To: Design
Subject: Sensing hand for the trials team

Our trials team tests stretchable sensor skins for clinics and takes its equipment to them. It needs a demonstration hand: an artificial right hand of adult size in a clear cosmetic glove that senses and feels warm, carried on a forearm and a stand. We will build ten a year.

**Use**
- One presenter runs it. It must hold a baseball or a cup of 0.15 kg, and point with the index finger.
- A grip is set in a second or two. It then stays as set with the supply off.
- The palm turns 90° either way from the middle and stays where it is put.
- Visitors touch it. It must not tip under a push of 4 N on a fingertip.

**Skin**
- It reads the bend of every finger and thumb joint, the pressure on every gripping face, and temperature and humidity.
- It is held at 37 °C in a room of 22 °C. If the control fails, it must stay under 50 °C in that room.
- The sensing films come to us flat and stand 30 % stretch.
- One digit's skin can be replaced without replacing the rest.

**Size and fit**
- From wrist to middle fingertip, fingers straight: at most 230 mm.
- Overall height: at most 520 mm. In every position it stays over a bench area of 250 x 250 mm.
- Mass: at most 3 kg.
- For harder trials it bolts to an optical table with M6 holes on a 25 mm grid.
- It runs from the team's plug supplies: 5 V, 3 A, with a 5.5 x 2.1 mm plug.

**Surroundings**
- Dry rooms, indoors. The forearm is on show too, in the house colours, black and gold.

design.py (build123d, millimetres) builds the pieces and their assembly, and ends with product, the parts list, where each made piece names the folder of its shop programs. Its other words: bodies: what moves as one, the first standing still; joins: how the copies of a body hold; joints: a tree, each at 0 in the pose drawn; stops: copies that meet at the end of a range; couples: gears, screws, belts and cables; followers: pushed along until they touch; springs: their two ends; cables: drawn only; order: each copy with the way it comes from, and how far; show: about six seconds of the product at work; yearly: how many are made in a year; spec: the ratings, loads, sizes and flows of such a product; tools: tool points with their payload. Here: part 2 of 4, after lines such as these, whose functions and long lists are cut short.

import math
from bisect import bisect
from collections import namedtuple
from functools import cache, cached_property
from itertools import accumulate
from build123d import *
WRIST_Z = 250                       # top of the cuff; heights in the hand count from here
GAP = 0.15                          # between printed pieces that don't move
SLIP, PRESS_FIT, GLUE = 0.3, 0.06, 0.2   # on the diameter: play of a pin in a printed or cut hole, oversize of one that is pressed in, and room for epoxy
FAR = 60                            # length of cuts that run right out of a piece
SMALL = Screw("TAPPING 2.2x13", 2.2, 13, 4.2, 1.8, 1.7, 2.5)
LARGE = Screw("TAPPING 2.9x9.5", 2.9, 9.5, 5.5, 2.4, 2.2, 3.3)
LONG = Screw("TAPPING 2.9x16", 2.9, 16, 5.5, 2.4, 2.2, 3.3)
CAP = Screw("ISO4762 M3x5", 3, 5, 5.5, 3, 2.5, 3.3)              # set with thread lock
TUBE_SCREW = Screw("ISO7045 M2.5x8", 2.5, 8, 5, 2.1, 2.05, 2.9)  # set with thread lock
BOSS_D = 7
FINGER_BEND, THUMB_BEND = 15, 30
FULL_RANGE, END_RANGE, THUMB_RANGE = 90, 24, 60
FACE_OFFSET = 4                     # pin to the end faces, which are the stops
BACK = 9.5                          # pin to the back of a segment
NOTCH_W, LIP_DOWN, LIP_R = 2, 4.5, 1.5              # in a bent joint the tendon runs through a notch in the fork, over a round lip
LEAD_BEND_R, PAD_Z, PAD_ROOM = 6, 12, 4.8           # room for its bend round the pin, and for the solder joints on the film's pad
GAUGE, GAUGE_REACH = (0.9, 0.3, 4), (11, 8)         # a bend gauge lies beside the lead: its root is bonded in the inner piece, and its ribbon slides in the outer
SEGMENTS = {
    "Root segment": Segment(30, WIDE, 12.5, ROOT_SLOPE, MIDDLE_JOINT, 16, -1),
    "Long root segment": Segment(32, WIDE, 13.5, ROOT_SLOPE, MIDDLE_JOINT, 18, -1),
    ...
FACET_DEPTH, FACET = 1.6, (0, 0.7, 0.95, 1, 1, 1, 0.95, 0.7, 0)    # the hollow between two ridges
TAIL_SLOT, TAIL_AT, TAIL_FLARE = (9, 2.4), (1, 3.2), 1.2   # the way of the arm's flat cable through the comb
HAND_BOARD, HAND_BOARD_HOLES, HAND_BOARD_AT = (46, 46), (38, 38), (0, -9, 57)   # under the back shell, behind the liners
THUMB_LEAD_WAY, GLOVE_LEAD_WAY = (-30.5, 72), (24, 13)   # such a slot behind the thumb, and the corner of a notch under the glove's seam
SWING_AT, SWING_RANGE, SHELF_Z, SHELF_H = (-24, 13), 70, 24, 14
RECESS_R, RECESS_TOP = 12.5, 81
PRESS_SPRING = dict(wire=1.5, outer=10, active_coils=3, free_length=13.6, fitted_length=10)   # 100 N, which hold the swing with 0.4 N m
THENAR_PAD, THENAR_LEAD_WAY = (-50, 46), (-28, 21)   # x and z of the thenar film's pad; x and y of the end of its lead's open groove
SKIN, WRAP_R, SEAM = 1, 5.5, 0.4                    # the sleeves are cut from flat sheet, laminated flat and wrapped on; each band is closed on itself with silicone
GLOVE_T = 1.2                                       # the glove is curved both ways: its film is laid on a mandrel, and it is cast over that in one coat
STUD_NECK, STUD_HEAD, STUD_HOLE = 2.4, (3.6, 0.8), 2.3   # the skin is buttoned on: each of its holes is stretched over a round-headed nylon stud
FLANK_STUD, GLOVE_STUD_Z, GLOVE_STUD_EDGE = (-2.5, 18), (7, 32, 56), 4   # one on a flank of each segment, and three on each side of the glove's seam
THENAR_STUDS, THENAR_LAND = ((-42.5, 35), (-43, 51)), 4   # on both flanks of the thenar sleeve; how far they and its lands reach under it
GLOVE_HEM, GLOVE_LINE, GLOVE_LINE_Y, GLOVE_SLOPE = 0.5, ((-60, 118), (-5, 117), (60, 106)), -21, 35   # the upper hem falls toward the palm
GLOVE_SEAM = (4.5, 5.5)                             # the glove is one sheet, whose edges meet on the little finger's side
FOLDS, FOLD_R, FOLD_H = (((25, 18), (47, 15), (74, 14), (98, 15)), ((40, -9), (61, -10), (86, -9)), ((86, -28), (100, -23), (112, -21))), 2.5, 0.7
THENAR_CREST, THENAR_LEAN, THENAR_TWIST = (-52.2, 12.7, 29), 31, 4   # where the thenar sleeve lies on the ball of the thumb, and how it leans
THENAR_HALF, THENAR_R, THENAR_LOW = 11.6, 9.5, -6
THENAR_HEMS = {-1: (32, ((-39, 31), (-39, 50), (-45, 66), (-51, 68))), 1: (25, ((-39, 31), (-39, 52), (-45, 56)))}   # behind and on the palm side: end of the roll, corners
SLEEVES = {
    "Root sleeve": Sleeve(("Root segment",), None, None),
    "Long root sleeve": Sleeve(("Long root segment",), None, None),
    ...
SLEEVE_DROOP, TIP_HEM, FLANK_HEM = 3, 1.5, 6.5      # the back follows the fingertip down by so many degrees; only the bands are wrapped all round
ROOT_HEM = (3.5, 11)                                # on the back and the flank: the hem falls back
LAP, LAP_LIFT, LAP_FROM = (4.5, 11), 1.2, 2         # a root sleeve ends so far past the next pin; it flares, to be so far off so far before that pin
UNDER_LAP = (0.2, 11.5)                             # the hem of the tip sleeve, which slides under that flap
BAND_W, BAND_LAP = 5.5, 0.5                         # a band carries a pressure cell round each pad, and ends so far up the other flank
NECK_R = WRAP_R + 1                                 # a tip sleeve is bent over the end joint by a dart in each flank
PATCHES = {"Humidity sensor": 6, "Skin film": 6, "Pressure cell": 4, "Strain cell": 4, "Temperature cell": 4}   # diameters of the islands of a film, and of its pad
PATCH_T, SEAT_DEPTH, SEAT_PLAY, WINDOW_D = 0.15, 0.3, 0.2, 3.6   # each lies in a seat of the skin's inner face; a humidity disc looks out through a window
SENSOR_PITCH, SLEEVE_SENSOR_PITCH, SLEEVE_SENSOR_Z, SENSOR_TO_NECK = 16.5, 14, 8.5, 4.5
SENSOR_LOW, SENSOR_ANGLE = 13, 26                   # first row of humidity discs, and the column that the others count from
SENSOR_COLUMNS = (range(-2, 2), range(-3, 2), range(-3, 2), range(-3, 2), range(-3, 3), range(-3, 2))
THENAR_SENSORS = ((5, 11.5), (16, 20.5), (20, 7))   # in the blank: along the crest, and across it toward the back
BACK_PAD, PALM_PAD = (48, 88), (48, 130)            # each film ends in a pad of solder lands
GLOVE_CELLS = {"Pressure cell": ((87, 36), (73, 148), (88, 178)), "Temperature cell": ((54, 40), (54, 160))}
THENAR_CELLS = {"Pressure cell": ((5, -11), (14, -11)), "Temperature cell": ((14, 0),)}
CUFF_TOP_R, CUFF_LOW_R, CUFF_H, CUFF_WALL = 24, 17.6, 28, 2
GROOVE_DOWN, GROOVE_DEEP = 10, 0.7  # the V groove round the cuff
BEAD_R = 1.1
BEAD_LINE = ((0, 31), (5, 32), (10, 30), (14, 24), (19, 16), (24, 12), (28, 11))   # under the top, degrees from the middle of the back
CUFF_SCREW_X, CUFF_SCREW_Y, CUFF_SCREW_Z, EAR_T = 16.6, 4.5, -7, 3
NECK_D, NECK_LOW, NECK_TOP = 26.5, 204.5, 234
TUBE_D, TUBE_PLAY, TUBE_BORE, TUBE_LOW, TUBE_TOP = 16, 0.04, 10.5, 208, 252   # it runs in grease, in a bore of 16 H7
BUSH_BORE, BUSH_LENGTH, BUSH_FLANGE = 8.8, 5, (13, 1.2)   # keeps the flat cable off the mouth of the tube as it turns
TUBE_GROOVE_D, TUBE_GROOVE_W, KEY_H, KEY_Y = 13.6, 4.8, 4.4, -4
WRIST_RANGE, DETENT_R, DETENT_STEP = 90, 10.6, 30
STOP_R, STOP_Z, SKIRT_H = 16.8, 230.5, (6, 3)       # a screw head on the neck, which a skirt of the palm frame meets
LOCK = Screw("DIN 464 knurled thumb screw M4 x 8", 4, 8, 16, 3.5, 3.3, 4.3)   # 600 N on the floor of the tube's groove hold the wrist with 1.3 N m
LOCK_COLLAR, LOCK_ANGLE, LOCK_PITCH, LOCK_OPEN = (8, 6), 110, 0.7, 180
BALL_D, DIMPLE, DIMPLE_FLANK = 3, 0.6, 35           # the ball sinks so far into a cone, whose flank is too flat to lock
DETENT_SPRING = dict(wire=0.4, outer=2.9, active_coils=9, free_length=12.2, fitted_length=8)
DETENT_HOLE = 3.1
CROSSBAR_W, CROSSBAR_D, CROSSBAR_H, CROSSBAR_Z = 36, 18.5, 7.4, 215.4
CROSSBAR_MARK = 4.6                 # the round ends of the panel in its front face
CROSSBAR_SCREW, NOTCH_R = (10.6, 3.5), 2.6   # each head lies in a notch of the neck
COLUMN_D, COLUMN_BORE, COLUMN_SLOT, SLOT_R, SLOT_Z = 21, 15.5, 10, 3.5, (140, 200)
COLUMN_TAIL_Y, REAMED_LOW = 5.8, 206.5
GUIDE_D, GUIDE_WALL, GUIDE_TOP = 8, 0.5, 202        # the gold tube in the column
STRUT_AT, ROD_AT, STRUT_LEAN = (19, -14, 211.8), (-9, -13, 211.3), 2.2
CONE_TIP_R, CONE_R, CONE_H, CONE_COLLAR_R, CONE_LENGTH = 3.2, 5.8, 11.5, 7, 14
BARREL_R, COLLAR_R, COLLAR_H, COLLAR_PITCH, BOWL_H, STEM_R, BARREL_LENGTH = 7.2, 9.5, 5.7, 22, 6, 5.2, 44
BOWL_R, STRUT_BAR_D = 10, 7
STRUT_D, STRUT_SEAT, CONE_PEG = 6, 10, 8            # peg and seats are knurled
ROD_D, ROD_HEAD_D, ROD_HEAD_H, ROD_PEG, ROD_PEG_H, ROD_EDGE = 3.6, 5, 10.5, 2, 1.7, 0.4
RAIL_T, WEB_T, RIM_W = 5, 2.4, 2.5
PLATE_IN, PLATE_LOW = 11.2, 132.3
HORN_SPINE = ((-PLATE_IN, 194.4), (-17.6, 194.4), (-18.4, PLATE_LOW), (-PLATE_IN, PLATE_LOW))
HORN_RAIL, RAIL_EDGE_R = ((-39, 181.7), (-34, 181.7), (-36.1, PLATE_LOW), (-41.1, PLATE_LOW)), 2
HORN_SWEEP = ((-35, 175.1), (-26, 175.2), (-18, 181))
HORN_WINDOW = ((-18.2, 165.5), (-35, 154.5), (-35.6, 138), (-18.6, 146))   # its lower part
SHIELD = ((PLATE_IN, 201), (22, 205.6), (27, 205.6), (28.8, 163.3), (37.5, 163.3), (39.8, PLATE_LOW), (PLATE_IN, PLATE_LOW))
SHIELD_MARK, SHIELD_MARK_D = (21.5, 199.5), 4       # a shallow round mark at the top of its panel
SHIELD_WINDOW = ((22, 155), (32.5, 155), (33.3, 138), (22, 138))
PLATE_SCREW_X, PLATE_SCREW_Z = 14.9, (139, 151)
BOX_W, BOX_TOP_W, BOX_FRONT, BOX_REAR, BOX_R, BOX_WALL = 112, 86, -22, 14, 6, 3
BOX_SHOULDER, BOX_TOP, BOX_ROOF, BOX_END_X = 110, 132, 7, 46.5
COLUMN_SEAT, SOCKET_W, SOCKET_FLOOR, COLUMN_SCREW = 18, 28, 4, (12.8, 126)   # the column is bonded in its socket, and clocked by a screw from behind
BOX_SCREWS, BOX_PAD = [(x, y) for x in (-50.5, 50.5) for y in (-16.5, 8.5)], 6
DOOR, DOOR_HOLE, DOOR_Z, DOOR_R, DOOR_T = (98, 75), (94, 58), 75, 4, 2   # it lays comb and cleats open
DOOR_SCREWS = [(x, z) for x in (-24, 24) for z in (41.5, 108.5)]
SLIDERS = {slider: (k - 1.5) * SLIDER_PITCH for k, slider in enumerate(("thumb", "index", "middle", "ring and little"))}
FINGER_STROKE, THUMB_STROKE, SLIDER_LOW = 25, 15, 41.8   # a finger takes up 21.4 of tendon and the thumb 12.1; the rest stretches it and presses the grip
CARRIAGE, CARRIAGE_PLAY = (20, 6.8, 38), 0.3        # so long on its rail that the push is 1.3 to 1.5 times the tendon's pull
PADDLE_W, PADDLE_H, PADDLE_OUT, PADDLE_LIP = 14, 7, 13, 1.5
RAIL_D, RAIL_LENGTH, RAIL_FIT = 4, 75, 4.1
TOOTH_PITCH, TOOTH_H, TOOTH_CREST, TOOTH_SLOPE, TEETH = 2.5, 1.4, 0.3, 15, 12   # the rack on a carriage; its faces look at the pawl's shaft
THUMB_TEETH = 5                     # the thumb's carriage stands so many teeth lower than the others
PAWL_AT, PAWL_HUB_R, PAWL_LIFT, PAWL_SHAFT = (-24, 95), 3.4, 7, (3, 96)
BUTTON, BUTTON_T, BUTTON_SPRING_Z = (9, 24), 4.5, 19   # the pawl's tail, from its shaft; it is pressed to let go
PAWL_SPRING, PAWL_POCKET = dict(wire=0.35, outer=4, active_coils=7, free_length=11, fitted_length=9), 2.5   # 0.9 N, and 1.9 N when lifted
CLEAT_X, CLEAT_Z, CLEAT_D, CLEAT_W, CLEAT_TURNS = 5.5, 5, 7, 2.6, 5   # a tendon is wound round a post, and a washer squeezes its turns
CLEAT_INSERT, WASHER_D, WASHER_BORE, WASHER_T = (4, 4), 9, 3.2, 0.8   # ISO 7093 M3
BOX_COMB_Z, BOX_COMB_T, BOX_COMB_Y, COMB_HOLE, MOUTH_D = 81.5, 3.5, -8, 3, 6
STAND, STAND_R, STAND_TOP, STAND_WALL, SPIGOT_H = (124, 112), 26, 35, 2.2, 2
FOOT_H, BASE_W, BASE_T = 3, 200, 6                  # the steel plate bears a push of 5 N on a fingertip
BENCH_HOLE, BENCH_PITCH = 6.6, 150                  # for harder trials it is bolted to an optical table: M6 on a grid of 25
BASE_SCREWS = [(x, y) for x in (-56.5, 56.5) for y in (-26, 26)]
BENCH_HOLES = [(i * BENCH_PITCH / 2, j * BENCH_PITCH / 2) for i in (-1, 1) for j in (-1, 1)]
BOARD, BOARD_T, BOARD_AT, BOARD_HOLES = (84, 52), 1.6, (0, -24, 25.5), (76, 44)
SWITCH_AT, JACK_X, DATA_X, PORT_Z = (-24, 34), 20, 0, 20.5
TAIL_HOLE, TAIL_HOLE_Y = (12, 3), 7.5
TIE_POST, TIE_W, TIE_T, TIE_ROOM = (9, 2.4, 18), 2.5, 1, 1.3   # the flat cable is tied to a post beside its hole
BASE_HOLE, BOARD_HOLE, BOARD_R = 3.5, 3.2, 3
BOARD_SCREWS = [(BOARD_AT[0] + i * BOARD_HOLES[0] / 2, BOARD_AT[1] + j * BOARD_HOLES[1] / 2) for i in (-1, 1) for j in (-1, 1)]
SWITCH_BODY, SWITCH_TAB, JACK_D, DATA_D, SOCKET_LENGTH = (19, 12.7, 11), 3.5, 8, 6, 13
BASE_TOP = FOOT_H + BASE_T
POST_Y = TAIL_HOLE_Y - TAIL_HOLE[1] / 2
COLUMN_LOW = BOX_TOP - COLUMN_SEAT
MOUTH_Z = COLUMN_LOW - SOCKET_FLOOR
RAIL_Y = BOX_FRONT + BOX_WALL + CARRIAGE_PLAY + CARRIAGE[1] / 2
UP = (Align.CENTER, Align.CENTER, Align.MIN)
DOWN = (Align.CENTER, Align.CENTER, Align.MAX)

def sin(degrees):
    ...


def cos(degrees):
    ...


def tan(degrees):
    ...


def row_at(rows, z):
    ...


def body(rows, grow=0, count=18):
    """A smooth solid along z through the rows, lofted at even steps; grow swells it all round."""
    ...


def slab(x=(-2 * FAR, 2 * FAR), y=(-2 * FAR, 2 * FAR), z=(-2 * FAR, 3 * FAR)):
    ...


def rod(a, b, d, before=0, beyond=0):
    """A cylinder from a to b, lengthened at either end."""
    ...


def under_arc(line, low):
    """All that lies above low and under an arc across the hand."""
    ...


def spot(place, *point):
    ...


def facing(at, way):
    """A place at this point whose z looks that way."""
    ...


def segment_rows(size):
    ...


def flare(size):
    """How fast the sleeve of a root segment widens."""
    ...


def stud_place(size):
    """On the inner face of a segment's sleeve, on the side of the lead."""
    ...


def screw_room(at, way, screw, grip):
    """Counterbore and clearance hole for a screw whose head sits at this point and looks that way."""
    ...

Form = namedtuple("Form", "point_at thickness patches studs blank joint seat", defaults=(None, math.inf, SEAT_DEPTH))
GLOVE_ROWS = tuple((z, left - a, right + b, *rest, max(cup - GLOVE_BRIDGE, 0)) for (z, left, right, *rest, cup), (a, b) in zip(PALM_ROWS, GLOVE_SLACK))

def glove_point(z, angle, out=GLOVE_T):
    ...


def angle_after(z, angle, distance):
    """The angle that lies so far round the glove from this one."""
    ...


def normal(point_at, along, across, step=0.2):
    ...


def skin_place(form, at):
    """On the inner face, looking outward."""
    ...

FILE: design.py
def patch_place(form, kind, at):
    """Under a flat island that lies against the floor of its seat. On a roll of a sleeve only its rim touches."""
    place, r = skin_place(form, at), PATCHES[kind] / 2
    floor = [spot(place.inverse(), *form.point_at(at[0] + r * sin(turn), at[1] + r * cos(turn), form.seat)).Z for turn in range(0, 360, 90)] if form.blank else []
    return place * Pos(Z=min([form.seat, *floor]) - PATCH_T)


def patch_places(form):
    return [(kind, patch_place(form, kind, at)) for kind, spots in form.patches.items() for at in spots]


def holes(form):
    """(place, diameter) of the windows and the studs' holes."""
    return [(at, WINDOW_D) for at in form.patches["Humidity sensor"]] + [(at, STUD_HOLE) for at in form.studs]


def punches(form):
    return [skin_place(form, at) * rod((0, 0, -SKIN), (0, 0, form.thickness + 2 * FOLD_H), d) for at, d in holes(form)]


def fold(line):
    """A round rib on the glove that dies out at both ends."""
    (low, _), (high, _), sunk = line[0], line[-1], 0.3
    spots = [(row_at(line, low + (high - low) * k / (len(FACET) - 1)), share) for k, share in enumerate(FACET)]
    path = Edge.make_spline([glove_point(*at) + normal(glove_point, *at, 1) * ((FOLD_H + sunk) * share - FOLD_R - sunk) for at, share in spots])
    with BuildPart() as part:
        with BuildSketch(Plane(path @ 0, z_dir=path % 0)):
            Circle(FOLD_R)
        sweep(path=path)
    return part.part


@cache
def glove_form():
    heights = [SENSOR_LOW + row * SENSOR_PITCH for row in range(len(SENSOR_COLUMNS))]
    spots = [(z, angle_after(z, SENSOR_ANGLE, k * SENSOR_PITCH)) for z, columns in zip(heights, SENSOR_COLUMNS) for k in columns]
    spots += [(z, angle_after(z, 180, -k * SENSOR_PITCH)) for z in heights[1:4] for k in (0.4, 1.4)]  # in the palm
    seam = [(z, next(angle for angle in range(90, 180) if glove_point(z, angle).Y > sum(GLOVE_SEAM) / 2)) for z in GLOVE_STUD_Z]
    studs = [(z, angle_after(z, angle, side * GLOVE_STUD_EDGE)) for z, angle in seam for side in (-1, 1)]
    return Form(glove_point, GLOVE_T, {"Humidity sensor": spots, "Skin film": (BACK_PAD, PALM_PAD), **GLOVE_CELLS}, studs)


def filled_glove():
    """The glove with its inside still filled."""
    with BuildPart() as part:
        add(body(GLOVE_ROWS, GLOVE_T).fuse(*map(fold, FOLDS)))
        add(under_arc(GLOVE_LINE, GLOVE_HEM - FAR).rotate(Axis((0, GLOVE_LINE_Y, GLOVE_LINE[1][1]), (1, 0, 0)), -GLOVE_SLOPE), mode=Mode.INTERSECT)
        add(slab(z=(-FAR, GLOVE_HEM)), mode=Mode.SUBTRACT)
        add(slab((GLOVE_LEAD_WAY[0], FAR), GLOVE_SEAM), mode=Mode.SUBTRACT)
        with BuildSketch(Plane.XZ.offset(1.5)):  # the thumb's opening
            with Locations((SWING_AT[0] + RECESS_R + 1, SHELF_Z - SHELF_H - 1)):
                RectangleRounded(FAR, RECESS_TOP - SHELF_Z + SHELF_H + 2, 9, align=(Align.MAX, Align.MIN))
        extrude(amount=-FAR, mode=Mode.SUBTRACT)
        add(punches(glove_form()), mode=Mode.SUBTRACT)
    return part.part


def glove_inside():
    with BuildPart() as part:
        add(body(GLOVE_ROWS))
        add([place * rod((0, 0, -2 * SKIN), (0, 0, PATCH_T), PATCHES[kind]) for kind, place in patch_places(glove_form())])
    return part.part


def make_glove():
    with BuildPart() as part:
        add(filled_glove())
        add(glove_inside(), mode=Mode.SUBTRACT)
    return part.part


# A sleeve is a blank of flat sheet, whose x runs across it, y along it, and z outward from its inner face.
# flat: where the blank lies when this part of it is in its place, and its corners. roll: the flats on its two sides, and its axis (y) in the blank.
Flat = namedtuple("Flat", "place corners")
Roll = namedtuple("Roll", "before after axis length angle r")


def in_blank(place, point):
    return Vector(*tuple(spot(place.inverse(), *point))[:2])


def allowance(angle, r):
    return math.radians(angle) * (r + SKIN / 2)


def rolled(place, axis, angle, r):
    """Where the blank lies after a roll of so many degrees."""
    return place * axis * Rot(Y=angle) * Pos(X=-allowance(angle, r)) * axis.inverse()


def encloses(corners, point):
    crossings = [a.X + (b.X - a.X) * (point.Y - a.Y) / (b.Y - a.Y) for a, b in zip(corners, corners[1:] + corners[:1]) if (a.Y > point.Y) != (b.Y > point.Y)]
    return sum(x > point.X for x in crossings) % 2 == 1


class Blank:
    """Built as a sheet-metal piece is: a first flat, and flanges on it. Corners are given as they lie in the piece."""

    def __init__(self, place, *corners):
        self.flats, self.rolls = [Flat(place, [in_blank(place, corner) for corner in corners])], []

    def flange(self, flat, start, end, *hem, reach=0, angle=90, r=WRAP_R):
        """Rolls the edge from start to end inward. The new flat goes on through the corners of hem, or straight for reach."""
        a, b = in_blank(flat.place, start), in_blank(flat.place, end)
        out = (b - a).normalized().cross(Vector(0, 0, 1))
        if encloses(flat.corners, (a + b) / 2 + out * SEAM):
            a, b, out, hem = b, a, -out, hem[::-1]
        axis = Plane(a - (0, 0, r), x_dir=out, z_dir=(0, 0, 1)).location
        place, first, last = rolled(flat.place, axis, angle, r), a + out * allowance(angle, r), b + out * allowance(angle, r)
        self.flats.append(Flat(place, [last, first, *([in_blank(place, corner) for corner in hem] or [first + out * reach, last + out * reach])]))
        self.rolls.append(Roll(flat, self.flats[-1], axis, (b - a).length, angle, r))
        return self.flats[-1]

    @staticmethod
    def strip(roll):
        """The corners of what is rolled."""
        width = allowance(roll.angle, roll.r)
        return [spot(roll.axis, x, y, roll.r) for x, y in ((0, 0), (width, 0), (width, roll.length), (0, roll.length))]

    @cached_property
    def parts(self):
        return [(flat.corners, flat) for flat in self.flats] + [(self.strip(roll), roll) for roll in self.rolls]

    def part_at(self, along, across):
        return next((part for corners, part in self.parts if encloses(corners, Vector(across, along))), None)

    def point_at(self, along, across, out=0):
        part = self.part_at(along, across) or min(self.parts, key=lambda pair: min((corner - (across, along)).length for corner in pair[0]))[1]
        if isinstance(part, Flat):
            return spot(part.place, across, along, out)
        angle = math.degrees(spot(part.axis.inverse(), across, along).X / (part.r + SKIN / 2))
        return spot(rolled(part.before.place, part.axis, angle, part.r), across, along, out)

    def way_to(self, at):
        """From the first flat over the middle of each roll and flat between."""
        part = self.part_at(*at)
        flat, way = (part, [at]) if isinstance(part, Flat) else (part.before, [middle_of(self.strip(part)), at])
        for roll in self.rolls[::-1]:
            if roll.after is flat:
                way, flat = [middle_of(self.strip(roll)), *[middle_of(flat.corners)] * (len(way) > 1), *way], roll.before
        return way


def wrapped(blank, thickness):
    with BuildPart() as part:
        for flat in blank.flats:
            add(flat.place * Solid.extrude(Face(Wire.make_polygon(flat.corners)), (0, 0, thickness)))
        for roll in blank.rolls:
            with BuildSketch(Plane(roll.before.place * roll.axis * Plane.YZ.location)):
                with Locations((0, roll.r)):
                    Rectangle(roll.length, thickness, align=Align.MIN)
            revolve(axis=Axis.Y.located(roll.before.place * roll.axis), revolution_arc=roll.angle)
    return part.part


def cut_sleeve(form):
    """The laser engraves its seats, and cuts its windows and holes."""
    with BuildPart() as part:
        add(wrapped(form.blank, SKIN))
        if form.seat:
            lining = wrapped(form.blank, form.seat)
            add([lining & place * rod((0, 0, -SKIN), (0, 0, SKIN), PATCHES[kind] + SEAT_PLAY) for kind, place in patch_places(form)], mode=Mode.SUBTRACT)
        add(punches(form), mode=Mode.SUBTRACT)
    return part.part


def corners_of(flat):
    return [spot(flat.place, *corner) for corner in flat.corners]


def middle_of(corners):
    """(along, across) in the blank."""
    middle = sum(corners, Vector()) / len(corners)
    return middle.Y, middle.X


def on_flat(flat, point):
    at = in_blank(flat.place, point)
    return at.Y, at.X


def pad_line(size, mouth=None, past=0):
    """The two (y, z) on a flank between which a band begins to roll, so that it comes to lie on the segment's pad."""
    def pad(z):
        return row_at(segment_rows(size), z)[4]

    low = max(size.bar_z - 1 - BAND_W / 2, FACE_OFFSET / cos(size.slope) - (size.pad + SKIN) * tan(size.slope))
    high = size.length - TIP_HEM + past if mouth else low + BAND_W
    slope = (mouth - pad(low)) / (size.length - low) if mouth else (pad(high) - pad(low)) / BAND_W
    depth, lean = max(pad(low + k) - slope * k for k in range(int(min(high, size.length) - low) + 1)), math.degrees(math.atan(slope))
    return [(depth + slope * (z - low) - WRAP_R * cos(lean), z + WRAP_R * sin(lean)) for z in (low, high)]


def band(blank, flank, root, width):
    """From the corners root of a flank round the pad. Gives its flat on the pad, and the two corners of the other flank at the seam."""
    pad = blank.flange(flank, *root, reach=width - 2 * WRAP_R)
    last, first, *ends = corners_of(blank.flange(pad, *corners_of(pad)[2:], reach=BAND_LAP))
    return pad, sorted((end + (ends[0] - first).normalized() * SEAM for end in ends), key=lambda corner: corner.Z)


def saddle(blank, back, size, low, high, hem):
    """Both flanks on a back that covers a segment, and the band between them. hem: the flank's outer corner (y, z). Gives the flank with the lead, and the band."""
    lead, x, root = size.flank, size.flank * size.width / 2, pad_line(size)
    corners = [(x, *corner) for corner in (*root, (root[1][0], hem[1] + (root[1][0] - hem[0]) * hem_slope(hem, high)))]
    flank = blank.flange(back, mirrored(low, lead), mirrored(high, lead), *corners)
    pad, seam = band(blank, flank, corners[:2], size.width + 2 * flare(size) * (size.bar_z - ROOT_HEM[0]))
    blank.flange(back, mirrored(low, -lead), mirrored(high, -lead), *seam, (-x, *hem))
    return flank, pad


def mirrored(point, side):
    return side * point[0], point[1], point[2]


def hem_slope(hem, high):
    """Of a flank's outer hem, which begins at the end of the roll."""
    return (hem[1] - high[2]) / (hem[0] - high[1] - WRAP_R)


def on_flank(flank, size, frame=Pos()):
    """The places of the film's pad and of the stud."""
    stud_at = (frame * stud_place(size)).position
    return on_flat(flank, spot(frame, stud_at.X, 0, PAD_Z)), on_flat(flank, stud_at)


def root_form(size):
    """A saddle on one segment; it doesn't bend. It stands on the segment's pin."""
    half, length = size.width / 2 - WRAP_R, size.length + LAP[0] - ROOT_HEM[0]
    low, high = (half, -BACK, ROOT_HEM[0]), (half + flare(size) * length, -BACK - flare(size) * length, ROOT_HEM[0] + length)
    place = Pos(0, -BACK, ROOT_HEM[0]) * Rot(X=math.degrees(math.atan(flare(size)))) * Pos(Z=-ROOT_HEM[0]) * Plane.XZ.location
    blank = Blank(place, mirrored(low, -1), low, high, mirrored(high, -1))
    flank, across_pad = saddle(blank, blank.flats[0], size, low, high, (FLANK_HEM, size.length + LAP[1]))
    pad, hole = on_flank(flank, size)
    discs = [(SLEEVE_SENSOR_Z, 0), (size.length - SLEEVE_SENSOR_Z, 0)]
    return Form(blank.point_at, SKIN, {"Humidity sensor": discs, "Pressure cell": [middle_of(across_pad.corners)], "Skin film": [pad]}, [hole], blank)


def tip_band(blank, back, frame, sleeve, low, hem):
    """Both flanks on a fingertip's back, and the wide band round its pad, whose seam lies on the side of the lead. Gives that flank, and the tip's cells.

    low: where the back's roll begins; hem(y): a flank's corner toward the joint, as far down as the band.
    """
    tip, lead = SEGMENTS[sleeve.covers[-1]], SEGMENTS[sleeve.covers[0]].flank
    x, line = -lead * tip.width / 2, pad_line(tip, sleeve.mouth, sleeve.past)

    def flank(side, corners):
        high = max(corners_of(back)[2:], key=lambda corner: side * corner.X)
        return blank.flange(back, mirrored(tuple(low), side), high, mirrored(tuple(hem(spot(frame.inverse(), *corners[0]).Y)), side), *corners)

    root = [spot(frame, x, *corner) for corner in line]
    other = flank(-lead, root)
    pad, seam = band(blank, other, root, tip.width)
    return flank(lead, seam), {"Pressure cell": [on_flat(pad, spot(frame, 0, tip.pad, tip.bar_z + 3))],
                               "Temperature cell": [on_flat(other, spot(frame, x, -1, PAD_Z))]}


def thumb_tip_form(sleeve):
    """A saddle that closes to a band round the thumb's tip."""
    tip = SEGMENTS[sleeve.covers[0]]
    low, high = ((tip.width / 2 - WRAP_R, -BACK, z) for z in (UNDER_LAP[0], tip.length - TIP_HEM))
    blank = Blank(Pos(Y=-BACK) * Plane.XZ.location, mirrored(low, -1), low, high, mirrored(high, -1))
    flank, cells = tip_band(blank, blank.flats[0], Pos(), sleeve, low, lambda y: (tip.width / 2, y, UNDER_LAP[1] + y - FLANK_HEM))
    pad, hole = on_flank(flank, tip)
    return Form(blank.point_at, SKIN, {"Humidity sensor": [(SLEEVE_SENSOR_Z, 0)], "Skin film": [pad], **cells}, [hole], blank)


def finger_tip_form(sleeve):
    """A saddle on the middle segment, and one that closes round the fingertip. It is buttoned to both, and its back stretches by a seventh over the end joint."""
    middle, tip = (SEGMENTS[name] for name in sleeve.covers)
    half, bend, frame = middle.width / 2 - WRAP_R, FINGER_BEND + SLEEVE_DROOP, Pos(Z=middle.length) * Rot(X=-FINGER_BEND)
    drooped = frame * Pos(0, -BACK, tip.bar_z) * Rot(X=-SLEEVE_DROOP) * Pos(Z=-tip.bar_z)
    neck = drooped.position.Z - (drooped.position.Y + BACK) / tan(bend) - NECK_R * tan(bend / 2)
    mitre = Pos(0, NECK_R - BACK, neck) * Rot(X=-bend / 2)

    def dart(y, side):
        return spot(mitre, middle.width / 2, (y + BACK - NECK_R) / cos(bend / 2), side * SEAM / 2)

    low, high = (half, -BACK, UNDER_LAP[0]), (half, -BACK, neck)
    blank = Blank(Pos(Y=-BACK) * Plane.XZ.location, mirrored(low, -1), low, high, mirrored(high, -1))
    flank, across_pad = saddle(blank, blank.flats[0], middle, low, high, tuple(dart(FLANK_HEM, -1))[1:])
    back = blank.flange(blank.flats[0], high, mirrored(high, -1), *(spot(drooped, x, 0, tip.length - TIP_HEM) for x in (half, -half)), angle=bend, r=NECK_R)
    tip_flank, cells = tip_band(blank, back, frame, sleeve, max(corners_of(back)[:2], key=lambda corner: corner.X), lambda y: dart(min(y + 1, FLANK_HEM), 1))
    cells["Pressure cell"].append(middle_of(across_pad.corners))
    cells["Strain cell"] = [(neck + allowance(bend, NECK_R) + PATCHES["Strain cell"] / 2 + SEAT_PLAY, 0)]
    discs = [SLEEVE_SENSOR_Z, min(SLEEVE_SENSOR_Z + SLEEVE_SENSOR_PITCH, neck - SENSOR_TO_NECK), SLEEVE_SENSOR_Z + 2 * SLEEVE_SENSOR_PITCH + 1]
    (pad, hole), (_, tip_hole) = on_flank(flank, middle), on_flank(tip_flank, tip, frame)
    return Form(blank.point_at, SKIN, {"Humidity sensor": [(along, 0) for along in discs], "Skin film": [pad], **cells}, [hole, tip_hole], blank, neck + SKIN)


@cache
def sleeve_form(piece):
    sleeve = SLEEVES[piece]
    return root_form(SEGMENTS[sleeve.covers[0]]) if not sleeve.mouth else finger_tip_form(sleeve) if sleeve.covers[1:] else thumb_tip_form(sleeve)


@cache
def thenar_form():
    """A saddle on the ball of the thumb, open toward the palm's recess. Most of its islands lie on its rolls, and all are without seats: they are bonded to lands of the thumb base."""
    place = Pos(THENAR_CREST) * Rot(Y=-THENAR_LEAN) * Rot(X=THENAR_TWIST) * Rot(Z=-90) * Plane.XZ.location
    half = THENAR_HALF - THENAR_R
    edges = {side: [spot(place, -side * half, along) for along in (THENAR_LOW, top)] for side, (top, _) in THENAR_HEMS.items()}
    blank, studs = Blank(place, *edges[1][::-1], *edges[-1]), []
    for side, (_, hem) in THENAR_HEMS.items():
        y = THENAR_CREST[1] + side * THENAR_HALF
        flank = blank.flange(blank.flats[0], *edges[side], *((x, y, z) for x, z in hem), r=THENAR_R)
        studs += [on_flat(flank, (x, y, z)) for x, z in THENAR_STUDS]
    return Form(blank.point_at, SKIN, {"Humidity sensor": THENAR_SENSORS, **THENAR_CELLS, "Skin film": [on_flat(flank, (THENAR_PAD[0], y, THENAR_PAD[1]))]}, studs, blank, seat=0)


def patch(kind):
    with BuildPart() as part:
        Cylinder(PATCHES[kind] / 2, PATCH_T, align=UP)
    return part.part


def make_bend_gauge():
    with BuildPart() as part:
        Box(*GAUGE, align=UP)
    return part.part


def make_thenar_sleeve():
    return cut_sleeve(thenar_form())


def make_root_sleeve():
    return cut_sleeve(sleeve_form("Root sleeve"))


def make_long_root_sleeve():
    return cut_sleeve(sleeve_form("Long root sleeve"))


def make_short_root_sleeve():
    return cut_sleeve(sleeve_form("Short root sleeve"))


def make_tip_sleeve():
    return cut_sleeve(sleeve_form("Tip sleeve"))


def make_long_tip_sleeve():
    return cut_sleeve(sleeve_form("Long tip sleeve"))


def make_short_tip_sleeve():
    return cut_sleeve(sleeve_form("Short tip sleeve"))


def make_thumb_sleeve():
    return cut_sleeve(sleeve_form("Thumb sleeve"))


def make_thumb_tip_sleeve():
    return cut_sleeve(sleeve_form("Thumb tip sleeve"))


# ================================================================ wrist
def cuff_r(down):
    return CUFF_TOP_R + (CUFF_LOW_R - CUFF_TOP_R) * down / CUFF_H


def cuff_half(side):
    """Half of the cuff, on the back (-1) or the palm side (1), with two bosses that clamp the palm frame's ears."""
    hole_r, floor = NECK_D / 2 + 0.3, CUFF_H - CUFF_WALL
    with BuildPart() as bosses:
        add([rod((x, side * EAR_T / 2, CUFF_SCREW_Z), (x, side * FAR, CUFF_SCREW_Z), BOSS_D - 0.5) for x in (-CUFF_SCREW_X, CUFF_SCREW_X)])
        Cone(CUFF_LOW_R - 1, CUFF_TOP_R - 1, CUFF_H, align=DOWN, mode=Mode.INTERSECT)
    with BuildPart() as part:
        with BuildSketch(Plane.XZ) as profile:
            Polygon((CUFF_TOP_R - CUFF_WALL, 0), (cuff_r(floor) - CUFF_WALL, -floor), (hole_r, -floor), (hole_r, -CUFF_H), (CUFF_LOW_R, -CUFF_H), (CUFF_TOP_R, 0), align=None)
            fillet(profile.vertices().group_by(Axis.Y)[0].sort_by(Axis.X)[-1], 0.6)
            with Locations((cuff_r(GROOVE_DOWN), -GROOVE_DOWN)):
                RegularPolygon(GROOVE_DEEP, 4, rotation=-math.degrees(math.atan((CUFF_TOP_R - CUFF_LOW_R) / CUFF_H)), mode=Mode.SUBTRACT)
        revolve(axis=Axis.Z, revolution_arc=side * 180)
        add(bosses.part)
        add(slab(y=(-GAP, GAP)), mode=Mode.SUBTRACT)
        for x in (-CUFF_SCREW_X, CUFF_SCREW_X):
            if side > 0:
                add(screw_room((x, CUFF_SCREW_Y, CUFF_SCREW_Z), (0, 1, 0), SMALL, 4), mode=Mode.SUBTRACT)
            else:
                add(rod((x, 0, CUFF_SCREW_Z), (x, CUFF_SCREW_Y - SMALL.length - 1, CUFF_SCREW_Z), SMALL.pilot), mode=Mode.SUBTRACT)
    return part.part


def make_cuff_back():
    with BuildPart() as part:
        add(cuff_half(-1))
        for hand in (-1, 1):
            line = [((cuff_r(down) - 0.3) * sin(hand * angle), -(cuff_r(down) - 0.3) * cos(angle), -down) for down, angle in BEAD_LINE]
            path = Edge.make_spline([Vector(line[0]) + (0, -0.4, 2), *line[1:-1], Vector(line[-1]) + (0, 0.4, -2)])
            with BuildSketch(Plane(path @ 0, z_dir=path % 0)):
                Circle(BEAD_R)
            sweep(path=path)
        add(slab(z=(-CUFF_H, 0)), mode=Mode.INTERSECT)
    return part.part


def make_cuff_front():
    return cuff_half(1)


def make_wrist_tube():
    """Turns in the neck; the crossbar's key and the lock screw's tip lie in its groove. It stands on its lower end."""
    length = TUBE_TOP - TUBE_LOW
    with BuildPart() as part:
        Cylinder((TUBE_D - TUBE_PLAY) / 2, length, align=UP)
        Hole(TUBE_BORE / 2)
        chamfer(part.edges().filter_by(GeomType.CIRCLE), 0.5)
        with BuildSketch(Plane.XY.offset(CROSSBAR_Z - TUBE_LOW)):
            Circle(TUBE_D)
            Circle(TUBE_GROOVE_D / 2, mode=Mode.SUBTRACT)
        extrude(amount=TUBE_GROOVE_W / 2, both=True, mode=Mode.SUBTRACT)
        z = WRIST_Z + CUFF_SCREW_Z - TUBE_LOW
        add(rod((0, 0, z), (0, -TUBE_D, z), TUBE_SCREW.d), mode=Mode.SUBTRACT)
    return part.part


def make_cable_bush():
    flange_d, flange_t = BUSH_FLANGE
    with BuildPart() as part:
        Cylinder(flange_d / 2, flange_t, align=DOWN)
        Cylinder((TUBE_BORE - GAP) / 2, BUSH_LENGTH, align=UP)
        Hole(BUSH_BORE / 2)
        fillet(part.edges().filter_by(GeomType.CIRCLE).group_by(Axis.Z)[0].sort_by(SortBy.RADIUS)[0], flange_t)
    return part.part

def make_crossbar():
    """Lies across the back of the neck; its key reaches through the neck into the wrist tube's groove."""
    with BuildPart() as part:
        with BuildSketch(Plane.XZ):
            SlotOverall(CROSSBAR_W, CROSSBAR_H)
        extrude(amount=CROSSBAR_D)
        fillet(part.faces().sort_by(Axis.Y)[0].edges(), 0.8)
        with BuildSketch(Plane.XZ.offset(CROSSBAR_D)):  # shallow panel in the front face
            SlotOverall(CROSSBAR_W - 5, CROSSBAR_H - 4.4)
            with GridLocations(CROSSBAR_W - CROSSBAR_H, 0, 2, 1):
                Circle(CROSSBAR_MARK / 2)
        extrude(amount=-0.3, mode=Mode.SUBTRACT)
        Cylinder(NECK_D / 2 + GAP, FAR, mode=Mode.SUBTRACT)
        add(slab((-NECK_D / 2 - 1, NECK_D / 2 + 1), (-NECK_D / 2 - 1, KEY_Y), (-KEY_H / 2, KEY_H / 2)))
        Cylinder(TUBE_GROOVE_D / 2 + 0.2, FAR, mode=Mode.SUBTRACT)
        x, y = CROSSBAR_SCREW
        add([rod((hand * x, 0, 0), (hand * x, y - SMALL.length - 1, 0), SMALL.pilot) for hand in (-1, 1)], mode=Mode.SUBTRACT)
        with BuildSketch(Plane.XY.offset(-CROSSBAR_H / 2)):  # groove for the thin rod's peg
            SlotCenterPoint((ROD_AT[0], ROD_AT[1] / 2), ROD_AT[:2], ROD_PEG + 0.4)
        extrude(amount=(CROSSBAR_H - KEY_H) / 2, mode=Mode.SUBTRACT)
    return part.part


# ================================================================ forearm
BALL_Z = NECK_TOP + DIMPLE - BALL_D / 2
DETENT_LOW = BALL_Z - 1.07 - DETENT_SPRING["fitted_length"]   # the ball nests in the spring's end


def radial(angle, r, z):
    """A place on the column whose z looks outward, so many degrees from +x."""
    return facing((r * cos(angle), r * sin(angle), z), (cos(angle), sin(angle), 0))


# place on the surface, and screw: the wrist's lock and its stop, and the screw in the foot
COLUMN_TAPS = ((radial(LOCK_ANGLE, NECK_D / 2, CROSSBAR_Z), LOCK), (radial(270, NECK_D / 2, STOP_Z), CAP), (radial(90, COLUMN_D / 2, COLUMN_SCREW[1]), CAP))
KEY_SLOT, SLOT_FLOOR = KEY_H + SLIP, -GUIDE_D / 2 - 0.5


def make_column():
    """The slotted column with its neck, which is the bearing of the wrist. It bears the whole moment of a push on the hand."""
    with BuildPart() as part:
        with BuildSketch(Plane.XZ):
            Polygon((COLUMN_BORE / 2, COLUMN_LOW), (COLUMN_D / 2 - 0.5, COLUMN_LOW), (COLUMN_D / 2, COLUMN_LOW + 0.5), (COLUMN_D / 2, NECK_LOW),
                    (NECK_D / 2 - 0.3, NECK_LOW), (NECK_D / 2, NECK_LOW + 0.3), (NECK_D / 2, NECK_TOP - 0.3), (NECK_D / 2 - 0.3, NECK_TOP),
                    (TUBE_D / 2 + 0.5, NECK_TOP), (TUBE_D / 2, NECK_TOP - 0.5), (TUBE_D / 2, REAMED_LOW), (COLUMN_BORE / 2, REAMED_LOW), align=None)
        revolve(axis=Axis.Z)
        with BuildSketch(Plane.XZ.offset(-SLOT_FLOOR)):
            with Locations((0, SLOT_Z[0])):
                RectangleRounded(COLUMN_SLOT, SLOT_Z[1] - SLOT_Z[0], SLOT_R, align=(Align.CENTER, Align.MIN))
        extrude(amount=COLUMN_D, mode=Mode.SUBTRACT)
        # slot for the crossbar's key, and notches for its screws
        add(slab(y=(-FAR, KEY_Y), z=(CROSSBAR_Z - KEY_SLOT / 2, CROSSBAR_Z + KEY_SLOT / 2)), mode=Mode.SUBTRACT)
        x, y = CROSSBAR_SCREW
        with BuildSketch(Plane.XZ.offset(-y)):
            with Locations([(hand * NECK_D / 2, CROSSBAR_Z) for hand in (-1, 1)]):
                SlotCenterToCenter(NECK_D - 2 * x, 2 * NOTCH_R)
        extrude(amount=-NECK_D, mode=Mode.SUBTRACT)
        add([rod((hand * x, y, CROSSBAR_Z), (hand * x, KEY_Y, CROSSBAR_Z), SMALL.clear) for hand in (-1, 1)], mode=Mode.SUBTRACT)
        add([place * rod((0, 0, 0), (0, 0, -NECK_D / 4), screw.d) for place, screw in COLUMN_TAPS], mode=Mode.SUBTRACT)
        add(rod((0, DETENT_R, DETENT_LOW), (0, DETENT_R, NECK_TOP), DETENT_HOLE), mode=Mode.SUBTRACT)
    return part.part


def tube(d, bore, length):
    with BuildPart() as part:
        with BuildSketch():
            Circle(d / 2)
            Circle(bore / 2, mode=Mode.SUBTRACT)
        extrude(amount=length)
    return part.part


def make_guide_tube():
    return tube(GUIDE_D, GUIDE_D - 2 * GUIDE_WALL, GUIDE_TOP - COLUMN_LOW)


def coil_spring(spring):
    return tube(spring["outer"], spring["outer"] - 2 * spring["wire"], spring["fitted_length"])


def make_press_spring():
    return coil_spring(PRESS_SPRING)


def make_pawl_spring():
    return coil_spring(PAWL_SPRING)


def make_detent_spring():
    return coil_spring(DETENT_SPRING)


# The turned pieces of the strut hang from z = 0.
STRUT_LOW = round(STRUT_AT[2] - BOX_TOP + 4)
STRUT_ROD_TOP = CONE_LENGTH + BARREL_LENGTH - STRUT_SEAT
STRUT_ROD_LENGTH, SEAT_R = STRUT_LOW - STRUT_ROD_TOP, (STRUT_D + PRESS_FIT) / 2
STRUT, THIN_ROD = Pos(STRUT_AT) * Rot(Y=-STRUT_LEAN), Pos(ROD_AT) * Rot(Y=-STRUT_LEAN)
ROD_LENGTH = round(ROD_AT[2] - BOX_TOP + 5)
CONE_PROFILE = ((0, 0), (CONE_TIP_R - 1, 0), (CONE_TIP_R, -1), (CONE_R, -CONE_H), (CONE_COLLAR_R - 0.4, -CONE_H), (CONE_COLLAR_R, -CONE_H - 0.4), (CONE_COLLAR_R, -CONE_LENGTH),
                (SEAT_R, -CONE_LENGTH), (SEAT_R, 0.5 - CONE_LENGTH - CONE_PEG), (SEAT_R - 0.5, -CONE_LENGTH - CONE_PEG), (0, -CONE_LENGTH - CONE_PEG))


def make_strut_cone():
    with BuildPart() as part:
        with BuildSketch(Plane.XZ):
            Polygon(*CONE_PROFILE, align=None)
        revolve(axis=Axis.Z)
    return part.part


def make_strut_barrel():
    bowl_top = -COLLAR_PITCH - COLLAR_H
    with BuildPart() as part:
        with BuildSketch(Plane.XZ) as profile:
            with BuildLine():
                Polyline((STEM_R, bowl_top - BOWL_H), (STEM_R, -BARREL_LENGTH), (STRUT_D / 2, -BARREL_LENGTH), (STRUT_D / 2, 0), (COLLAR_R, 0), (COLLAR_R, -COLLAR_H),
                         (BARREL_R, -COLLAR_H), (BARREL_R, -COLLAR_PITCH), (COLLAR_R, -COLLAR_PITCH), (COLLAR_R, bowl_top), (BARREL_R, bowl_top))
                RadiusArc((BARREL_R, bowl_top), (STEM_R, bowl_top - BOWL_H), BOWL_R)
            make_face()
            chamfer([v for v in profile.vertices() if v.X > BARREL_R + 1 or abs(v.Y + BARREL_LENGTH) < 0.1 and v.X > STRUT_D / 2 + 1], 0.5)
        revolve(axis=Axis.Z)
    return part.part


def make_strut_rod():
    with BuildPart() as part:
        Cylinder(SEAT_R, STRUT_ROD_LENGTH, align=DOWN)
        chamfer(part.edges().filter_by(GeomType.CIRCLE), 0.5)
        with Locations((0, 0, -STRUT_SEAT)):
            Cylinder(STRUT_BAR_D / 2, STRUT_ROD_LENGTH - 2 * STRUT_SEAT, align=DOWN)
    return part.part


def make_thin_rod():
    with BuildPart() as part:
        Cylinder(ROD_HEAD_D / 2, ROD_HEAD_H, align=DOWN)
        chamfer(part.edges().filter_by(GeomType.CIRCLE), ROD_EDGE)
        Cylinder(ROD_D / 2, ROD_LENGTH, align=DOWN)
        Cylinder(ROD_PEG / 2, ROD_PEG_H, align=UP)
        chamfer(part.faces().sort_by(Axis.Z)[0].edges(), ROD_EDGE)
    return part.part


def plate_holes(hand):
    return [rod((hand * PLATE_SCREW_X, -FAR, z), (hand * PLATE_SCREW_X, FAR, z), SMALL.clear) for z in PLATE_SCREW_Z]


def make_horn_plate():
    """The side plate on the thumb side: a spine and a horn with a web between them."""
    with BuildPart() as part:
        for rail in (HORN_SPINE, HORN_RAIL):
            with BuildSketch(Plane.XZ):
                Polygon(*rail, align=None)
            extrude(amount=RAIL_T / 2, both=True)
        fillet(part.edges(), RAIL_EDGE_R)
        with BuildSketch(Plane.XZ):
            with BuildLine():
                ThreePointArc(*HORN_SWEEP)
                Polyline(HORN_SWEEP[-1], (-PLATE_SCREW_X, HORN_SWEEP[-1][1]), (-PLATE_SCREW_X, PLATE_LOW + RAIL_EDGE_R),
                         (HORN_RAIL[2][0] - RAIL_EDGE_R, PLATE_LOW + RAIL_EDGE_R), HORN_SWEEP[0])
            make_face()
            Polygon(*HORN_WINDOW, align=None, mode=Mode.SUBTRACT)
        extrude(amount=WEB_T / 2, both=True)
        add(plate_holes(-1), mode=Mode.SUBTRACT)
    return part.part


def make_shield_plate():
    """The stepped side plate on the little finger's side, with a rim round a sunk panel."""
    with BuildPart() as part:
        with BuildSketch(Plane.XZ) as outline:
            Polygon(*SHIELD, align=None)
            fillet(outline.vertices(), 1)
        extrude(amount=RAIL_T / 2, both=True)
        chamfer(part.faces().filter_by(Axis.Y).sort_by(SortBy.AREA)[-2:].edges(), 0.6)
        with BuildSketch() as panel:
            Polygon(*SHIELD, align=None)
            offset(amount=-RIM_W, kind=Kind.INTERSECTION)
            with Locations(*[(PLATE_SCREW_X - 1, z) for z in PLATE_SCREW_Z]):
                Circle(BOSS_D / 2 + 1, mode=Mode.SUBTRACT)
        for side in (-1, 1):
            extrude(Plane.XZ.offset(side * WEB_T / 2) * panel.sketch, amount=RAIL_T, dir=(0, -side, 0), mode=Mode.SUBTRACT)
        add(rod((SHIELD_MARK[0], 0.3 - WEB_T / 2, SHIELD_MARK[1]), (SHIELD_MARK[0], -WEB_T / 2, SHIELD_MARK[1]), SHIELD_MARK_D), mode=Mode.SUBTRACT)
        with BuildSketch(Plane.XZ) as window:
            Polygon(*SHIELD_WINDOW, align=None)
            fillet(window.vertices(), 2)
        extrude(amount=RAIL_T, both=True, mode=Mode.SUBTRACT)
        add(plate_holes(1), mode=Mode.SUBTRACT)
    return part.part


# ================================================================ slider box and stand
def stroke(slider):
    return THUMB_STROKE if slider == "thumb" else FINGER_STROKE


def pulled(slider):
    """How far a slider stands from the top of its slot."""
    return THUMB_STROKE * THUMB_BEND / THUMB_RANGE if slider == "thumb" else FINGER_STROKE * FINGER_BEND / FULL_RANGE


def slider_of(digit):
    return next(slider for slider in SLIDERS if digit in slider)


def carriage_place(slider):
    """The foot of its bore."""
    z = SLIDER_LOW + FINGER_STROKE - pulled("index") - THUMB_TEETH * TOOTH_PITCH * (slider == "thumb")
    return Pos(SLIDERS[slider], RAIL_Y, z)


def travel(slider):
    """The lowest and the highest place of a carriage's foot."""
    top = carriage_place(slider).position.Z + pulled(slider)
    return top - stroke(slider), top


def fairlead(d, height, r):
    """A hole with both its mouths rounded, for a tendon to turn in."""
    with BuildPart() as part:
        with BuildSketch(Plane.XZ):
            Rectangle(d / 2 + r, height, align=Align.MIN)
            with Locations((d / 2, 0)):
                RectangleRounded(height, height, r, align=Align.MIN, mode=Mode.SUBTRACT)
        revolve(axis=Axis.Z)
    return part.part


def box_body(inset, top):
    with BuildPart() as part:
        narrowing = (BOX_W - BOX_TOP_W) * (top - BOX_SHOULDER) / (BOX_TOP - BOX_SHOULDER)
        for z, width in ((STAND_TOP, BOX_W), (BOX_SHOULDER, BOX_W), (top, BOX_W - narrowing)):
            with BuildSketch(Plane((0, (BOX_FRONT + BOX_REAR) / 2, z))):
                RectangleRounded(width - 2 * inset, BOX_REAR - BOX_FRONT - 2 * inset, BOX_R - inset)
        loft(ruled=True)
    return part.part


def door_outline(size):
    with BuildSketch() as outline:
        with Locations((0, DOOR_Z)):
            RectangleRounded(*size, DOOR_R)
    return outline.sketch


GUIDE_Y = RAIL_Y + CARRIAGE[1] / 2 + CARRIAGE_PLAY   # the rear of the carriages' pockets
BUTTON_Y = BOX_FRONT - BUTTON[1] * sin(PAWL_LIFT)    # the button's back meets the box when the pawl is lifted
PAWL_SPRING_Y = (BUTTON_Y - PAWL_POCKET, BUTTON_Y - PAWL_POCKET + PAWL_SPRING["fitted_length"])
PAWL_SPRING_Z = PAWL_AT[1] + BUTTON_SPRING_Z


def spring_pocket(x):
    return rod(*((x, y, PAWL_SPRING_Z) for y in PAWL_SPRING_Y), PAWL_SPRING["outer"] + 2 * SLIP)


def make_slider_box():
    """Carries column, plates and struts; the carriages run in pockets behind its front wall, and a comb leads their tendons to the guide tube."""
    inside, slot_top = BOX_FRONT + BOX_WALL, travel("index")[1] + CARRIAGE[2]
    with BuildPart() as room:
        add(box_body(BOX_WALL, BOX_TOP - BOX_ROOF))
        add(slab(y=(-FAR, GUIDE_Y)), mode=Mode.SUBTRACT)
        add(slab(y=(-FAR, BOX_COMB_Y + 4), z=(BOX_COMB_Z, BOX_COMB_Z + BOX_COMB_T)), mode=Mode.SUBTRACT)
        add(slab((-SOCKET_W / 2, SOCKET_W / 2), z=(MOUTH_Z, BOX_TOP)), mode=Mode.SUBTRACT)
        add([slab(x, z=(STAND_TOP, STAND_TOP + LONG.length - BOX_PAD + 2)) for x in ((-FAR, -BOX_END_X), (BOX_END_X, FAR))], mode=Mode.SUBTRACT)
        add([rod((x, BOX_REAR - LARGE.length + 1, z), (x, BOX_REAR, z), BOSS_D) for x, z in DOOR_SCREWS], mode=Mode.SUBTRACT)
    with BuildPart() as part:
        add(box_body(0, BOX_TOP))
        fillet(part.faces().sort_by(Axis.Z)[-1].edges(), 2)
        add(room.part, mode=Mode.SUBTRACT)
        with BuildSketch(Plane.YZ):  # a bar across the front for the pawls' shaft
            with Locations(PAWL_AT):
                SlotCenterPoint((1, 0), (0, 0), 2 * PAWL_HUB_R)
        extrude(amount=PAWL_SHAFT[1] / 2, both=True)
        for slider, x in SLIDERS.items():  # the ends of a pocket are the stops
            (low, high), half, slot = travel(slider), CARRIAGE[0] / 2 + CARRIAGE_PLAY, PADDLE_W / 2 + CARRIAGE_PLAY
            add(slab((x - half, x + half), (inside, GUIDE_Y), (low, high + CARRIAGE[2])), mode=Mode.SUBTRACT)
            add(slab((x - slot, x + slot), (-FAR, inside), (low, slot_top)), mode=Mode.SUBTRACT)
            add([rod((x, RAIL_Y, STAND_TOP), (x, RAIL_Y, STAND_TOP + RAIL_LENGTH), RAIL_D + GAP, beyond=0.5), spring_pocket(x)], mode=Mode.SUBTRACT)
            with Locations((x, BOX_COMB_Y, BOX_COMB_Z)):
                add(fairlead(COMB_HOLE, BOX_COMB_T, LIP_R), mode=Mode.SUBTRACT)
        add(rod((-FAR, *PAWL_AT), (FAR, *PAWL_AT), PAWL_SHAFT[0] + GLUE), mode=Mode.SUBTRACT)
        with BuildSketch(Plane.XZ.offset(-BOX_REAR)):
            add(door_outline(DOOR_HOLE))
        extrude(amount=BOX_WALL, mode=Mode.SUBTRACT)
        add([rod((x, BOX_REAR, z), (x, BOX_REAR - LARGE.length, z), LARGE.pilot) for x, z in DOOR_SCREWS], mode=Mode.SUBTRACT)
        add([rod((x, y, STAND_TOP), (x, y, STAND_TOP + LONG.length - BOX_PAD + 1), LONG.pilot) for x, y in BOX_SCREWS], mode=Mode.SUBTRACT)
        # the column's socket; in it stands a boss for the guide tube, open behind for the flat cable, over a rounded mouth for the tendons
        add(Pos(Z=COLUMN_LOW) * tube(COLUMN_D + GLUE, COLUMN_BORE - 2 * SLIP, COLUMN_SEAT), mode=Mode.SUBTRACT)
        add(rod((0, 0, COLUMN_LOW), (0, 0, BOX_TOP), GUIDE_D + GLUE), mode=Mode.SUBTRACT)
        add(slab((-COLUMN_BORE / 2, COLUMN_BORE / 2), (GUIDE_D / 4, COLUMN_BORE / 2), (COLUMN_LOW, BOX_TOP)) & rod((0, 0, 0), (0, 0, BOX_TOP), COLUMN_BORE), mode=Mode.SUBTRACT)
        with Locations((0, 0, MOUTH_Z)):
            add(fairlead(MOUTH_D, SOCKET_FLOOR, 1), mode=Mode.SUBTRACT)
        with BuildSketch(Plane.XY.offset(MOUTH_Z)):
            with Locations((0, COLUMN_TAIL_Y)):
                SlotOverall(*TAIL_SLOT)
        extrude(amount=SOCKET_FLOOR, mode=Mode.SUBTRACT)
        add(screw_room((0, *COLUMN_SCREW), (0, 1, 0), CAP, CAP.length - 2), mode=Mode.SUBTRACT)
        # posts for the side plates, and the struts' sockets
        with BuildSketch(Plane.XZ.offset(-RAIL_T / 2)):
            for hand in (-1, 1):
                with Locations((hand * PLATE_SCREW_X, BOX_TOP - 2)):
                    RectangleRounded(BOSS_D, PLATE_SCREW_Z[1] + BOSS_D / 2 - BOX_TOP + 2, 1.5, align=(Align.CENTER, Align.MIN))
                with Locations([(hand * PLATE_SCREW_X, z) for z in PLATE_SCREW_Z]):
                    Circle(SMALL.pilot / 2, mode=Mode.SUBTRACT)
        extrude(amount=RAIL_T - SMALL.length - 0.5)
        add(STRUT * rod((0, 0, 2 - STRUT_LOW), (0, 0, STRUT_SEAT - STRUT_LOW), STRUT_D + 5))
        add(STRUT * rod((0, 0, -STRUT_LOW), (0, 0, 0), STRUT_D + SLIP, before=0.5), mode=Mode.SUBTRACT)
        add(THIN_ROD * rod((0, 0, -ROD_LENGTH), (0, 0, 0), ROD_D + SLIP), mode=Mode.SUBTRACT)
    return part.part


def make_box_door():
    with BuildPart() as part:
        with BuildSketch(Plane.XZ):
            add(door_outline(DOOR))
        extrude(amount=-DOOR_T)
        chamfer(part.faces().sort_by(Axis.Y)[-1].edges(), 0.8)
        with BuildSketch(Plane.XZ):  # a lip in the opening
            add(door_outline(DOOR_HOLE))
            offset(amount=-SLIP)
            offset(amount=-1.5, mode=Mode.SUBTRACT)
        extrude(amount=DOOR_T)
        add([rod((x, 0, z), (x, DOOR_T, z), LARGE.clear) for x, z in DOOR_SCREWS], mode=Mode.SUBTRACT)
    return part.part


# A tooth of the rack, from the root of its face: outward (-y) and down.
TOOTH = ((0, 0), (-TOOTH_H, -TOOTH_H * tan(TOOTH_SLOPE)), (-TOOTH_H, -TOOTH_H * tan(TOOTH_SLOPE) - TOOTH_CREST), (0, -TOOTH_PITCH))
CLEAT_Y = BOX_COMB_Y - RAIL_Y - CLEAT_W / 2          # the flange of a cleat, from the rail


def make_carriage():
    """Runs on its rail. Its paddle and its rack stand in the box's slot; behind it has a cleat for each of two tendons."""
    front, tip = -CARRIAGE[1] / 2, BOX_FRONT - PADDLE_OUT - RAIL_Y
    with BuildPart() as part:
        Box(*CARRIAGE, align=UP)
        fillet(part.edges().filter_by(Axis.Z), 1)
        with BuildSketch(Plane.YZ) as paddle:
            Polygon((front, 0), (front, PADDLE_H), (tip + 2 * PADDLE_LIP, PADDLE_H), (tip, PADDLE_H + PADDLE_LIP), (tip, PADDLE_H / 2), (tip + PADDLE_OUT - 1, 0), align=None)
            fillet(paddle.vertices().group_by(Axis.X)[0], 0.8)
            with Locations([(front, CARRIAGE[2] - k * TOOTH_PITCH) for k in range(TEETH)]):
                Polygon(*TOOTH, align=None)
        extrude(amount=PADDLE_W / 2, both=True)
        for x in (-CLEAT_X, CLEAT_X):
            end = Vector(x, CLEAT_Y + CLEAT_W, CLEAT_Z)
            add([rod((x, 0, CLEAT_Z), (x, CLEAT_Y, CLEAT_Z), WASHER_D - 0.4), rod((x, 0, CLEAT_Z), end, CLEAT_D)])
            add([rod(end, end - (0, depth, 0), d) for d, depth in (CLEAT_INSERT, (CAP.clear, CAP.length))], mode=Mode.SUBTRACT)
        Hole(RAIL_FIT / 2)
    return part.part


def make_pawl():
    """A rocker on the pawls' shaft: its nose clicks up the rack, and its button lifts it out. It stands on that shaft."""
    catch = carriage_place("index").position.Z + CARRIAGE[2] - math.ceil((FINGER_STROKE - pulled("index")) / TOOTH_PITCH) * TOOTH_PITCH
    root, blunt = Vector(RAIL_Y - CARRIAGE[1] / 2, catch) - PAWL_AT, 0.2
    face, ramp = Vector(TOOTH[1]) / TOOTH_H, (Vector(TOOTH[2]) - TOOTH[3]) / TOOTH_H    # ways out from the root, under the nose and over it
    back, button = root.X - PAWL_HUB_R, BUTTON_Y - PAWL_AT[0]
    with BuildPart() as part:
        with BuildSketch(Plane.YZ) as side:
            Polygon(root + face * blunt, root + ramp * blunt, root + ramp * back, (PAWL_HUB_R, 0), (button, BUTTON[0]), (button, BUTTON[1]),
                    (button - BUTTON_T, BUTTON[1]), (button - BUTTON_T, BUTTON[0]), (-PAWL_HUB_R, -1), root + face * (back + 2), align=None)
            fillet(side.vertices().group_by(Axis.X)[0], 1.5)
            Circle((PAWL_SHAFT[0] + GLUE) / 2, mode=Mode.SUBTRACT)
        extrude(amount=PADDLE_W / 2, both=True)
        add(Pos(0, -PAWL_AT[0], -PAWL_AT[1]) * spring_pocket(0), mode=Mode.SUBTRACT)
    return part.part


def make_stand():
    """Houses the board, which hangs from its roof with the parts downward."""
    ceiling = STAND_TOP - STAND_WALL
    with BuildPart() as part:
        with BuildSketch(Plane.XY.offset(BASE_TOP)):
            RectangleRounded(*STAND, STAND_R)
        extrude(amount=STAND_TOP - BASE_TOP)
        fillet(part.faces().sort_by(Axis.Z)[-1].edges(), 5)
        offset(amount=-STAND_WALL, openings=part.faces().sort_by(Axis.Z)[0])
        with BuildSketch(Plane.XY.offset(ceiling)):  # ribs under the box
            with Locations((0, BOX_FRONT), (0, BOX_REAR)):
                Rectangle(STAND[0] - 2 * STAND_WALL, STAND_WALL)
        extrude(amount=-2.5)
        for hand in (-1, 1):  # each end of the box is screwed to a thick pad on a closed leg, which stands on the plate
            x, y = sorted(hand * side for side in (BOX_END_X, STAND[0] / 2 - STAND_WALL)), (BOX_FRONT + STAND_WALL / 2, BOX_REAR - STAND_WALL / 2)
            add(slab((x[0] - STAND_WALL * (hand > 0), x[1] + STAND_WALL * (hand < 0)), (y[0] - STAND_WALL, y[1] + STAND_WALL), (BASE_TOP, ceiling)))
            add(slab(x, y, (BASE_TOP, STAND_TOP - BOX_PAD)), mode=Mode.SUBTRACT)
        for spots, low, d, depth in ((BASE_SCREWS, BASE_TOP, BOSS_D, LONG.length - BASE_T + 1), (BOARD_SCREWS, BOARD_AT[2], BOSS_D - 1, LARGE.length - 1)):
            add([rod((x, y, low), (x, y, ceiling + 0.5), d) for x, y in spots])
            add([rod((x, y, low), (x, y, low + depth), LARGE.pilot) for x, y in spots], mode=Mode.SUBTRACT)
        with BuildSketch(Plane.XY.offset(STAND_TOP)):  # spigot inside the box
            with Locations((0, GUIDE_Y + GAP)):
                Rectangle(2 * (BOX_END_X - GAP), BOX_REAR - BOX_WALL - GUIDE_Y - 2 * GAP, align=(Align.CENTER, Align.MIN))
                offset(amount=-1.5, mode=Mode.SUBTRACT)
        extrude(amount=SPIGOT_H)
        add([rod((x, y, STAND_TOP), (x, y, STAND_TOP - BOX_PAD), LONG.clear) for x, y in BOX_SCREWS], mode=Mode.SUBTRACT)
        with BuildSketch(Plane.XY.offset(STAND_TOP)):
            with Locations((0, TAIL_HOLE_Y)):
                SlotOverall(*TAIL_HOLE)
            with Locations(SWITCH_AT):
                Rectangle(SWITCH_BODY[0] + 0.2, SWITCH_BODY[1] + 0.2)
        extrude(amount=-STAND_WALL, mode=Mode.SUBTRACT)
        with Locations((0, POST_Y, STAND_TOP)):
            Box(*TIE_POST, align=(Align.CENTER, Align.MAX, Align.MIN))
        add([rod((x, STAND[1] / 2 - STAND_WALL, PORT_Z), (x, FAR, PORT_Z), d + 0.3) for x, d in ((JACK_X, JACK_D), (DATA_X, DATA_D))], mode=Mode.SUBTRACT)
    return part.part


def make_base_plate():
    with BuildPart() as part:
        with BuildSketch():
            RectangleRounded(BASE_W, BASE_W, STAND_R)
            for spots, d in ((BASE_SCREWS, BASE_HOLE), (BENCH_HOLES, BENCH_HOLE)):
                with Locations(spots):
                    Circle(d / 2, mode=Mode.SUBTRACT)
        extrude(amount=BASE_T)
    return part.part


def bare_board(size, holes):
    with BuildPart() as part:
        with BuildSketch():
            RectangleRounded(*size, BOARD_R)
            with GridLocations(*holes, 2, 2):
                Circle(BOARD_HOLE / 2, mode=Mode.SUBTRACT)
        extrude(amount=BOARD_T)
    return part.part


def make_skin_board():
    return bare_board(BOARD, BOARD_HOLES)


def make_hand_board():
    return bare_board(HAND_BOARD, HAND_BOARD_HOLES)


# ================================================================ bought pieces
def pan_screw(screw, point=True):
    with BuildPart() as part:
        Cylinder(screw.head_d / 2, screw.head_h, align=UP)
        fillet(part.faces().sort_by(Axis.Z)[-1].edges(), screw.head_h / 2)
        with BuildSketch(Plane.XY.offset(screw.head_h)):
            for turn in (0, 90):
                Rectangle(screw.d, screw.d / 4, rotation=turn)
        extrude(amount=-screw.head_h / 2, mode=Mode.SUBTRACT)
        tip = 0.8 * screw.d if point else 0.4
        Cylinder(screw.d / 2, screw.length - tip, align=DOWN)
        with Locations((0, 0, tip - screw.length)):
            Cone(screw.d / 10 if point else screw.d / 2 - tip, screw.d / 2, tip, align=DOWN)
    return part.part
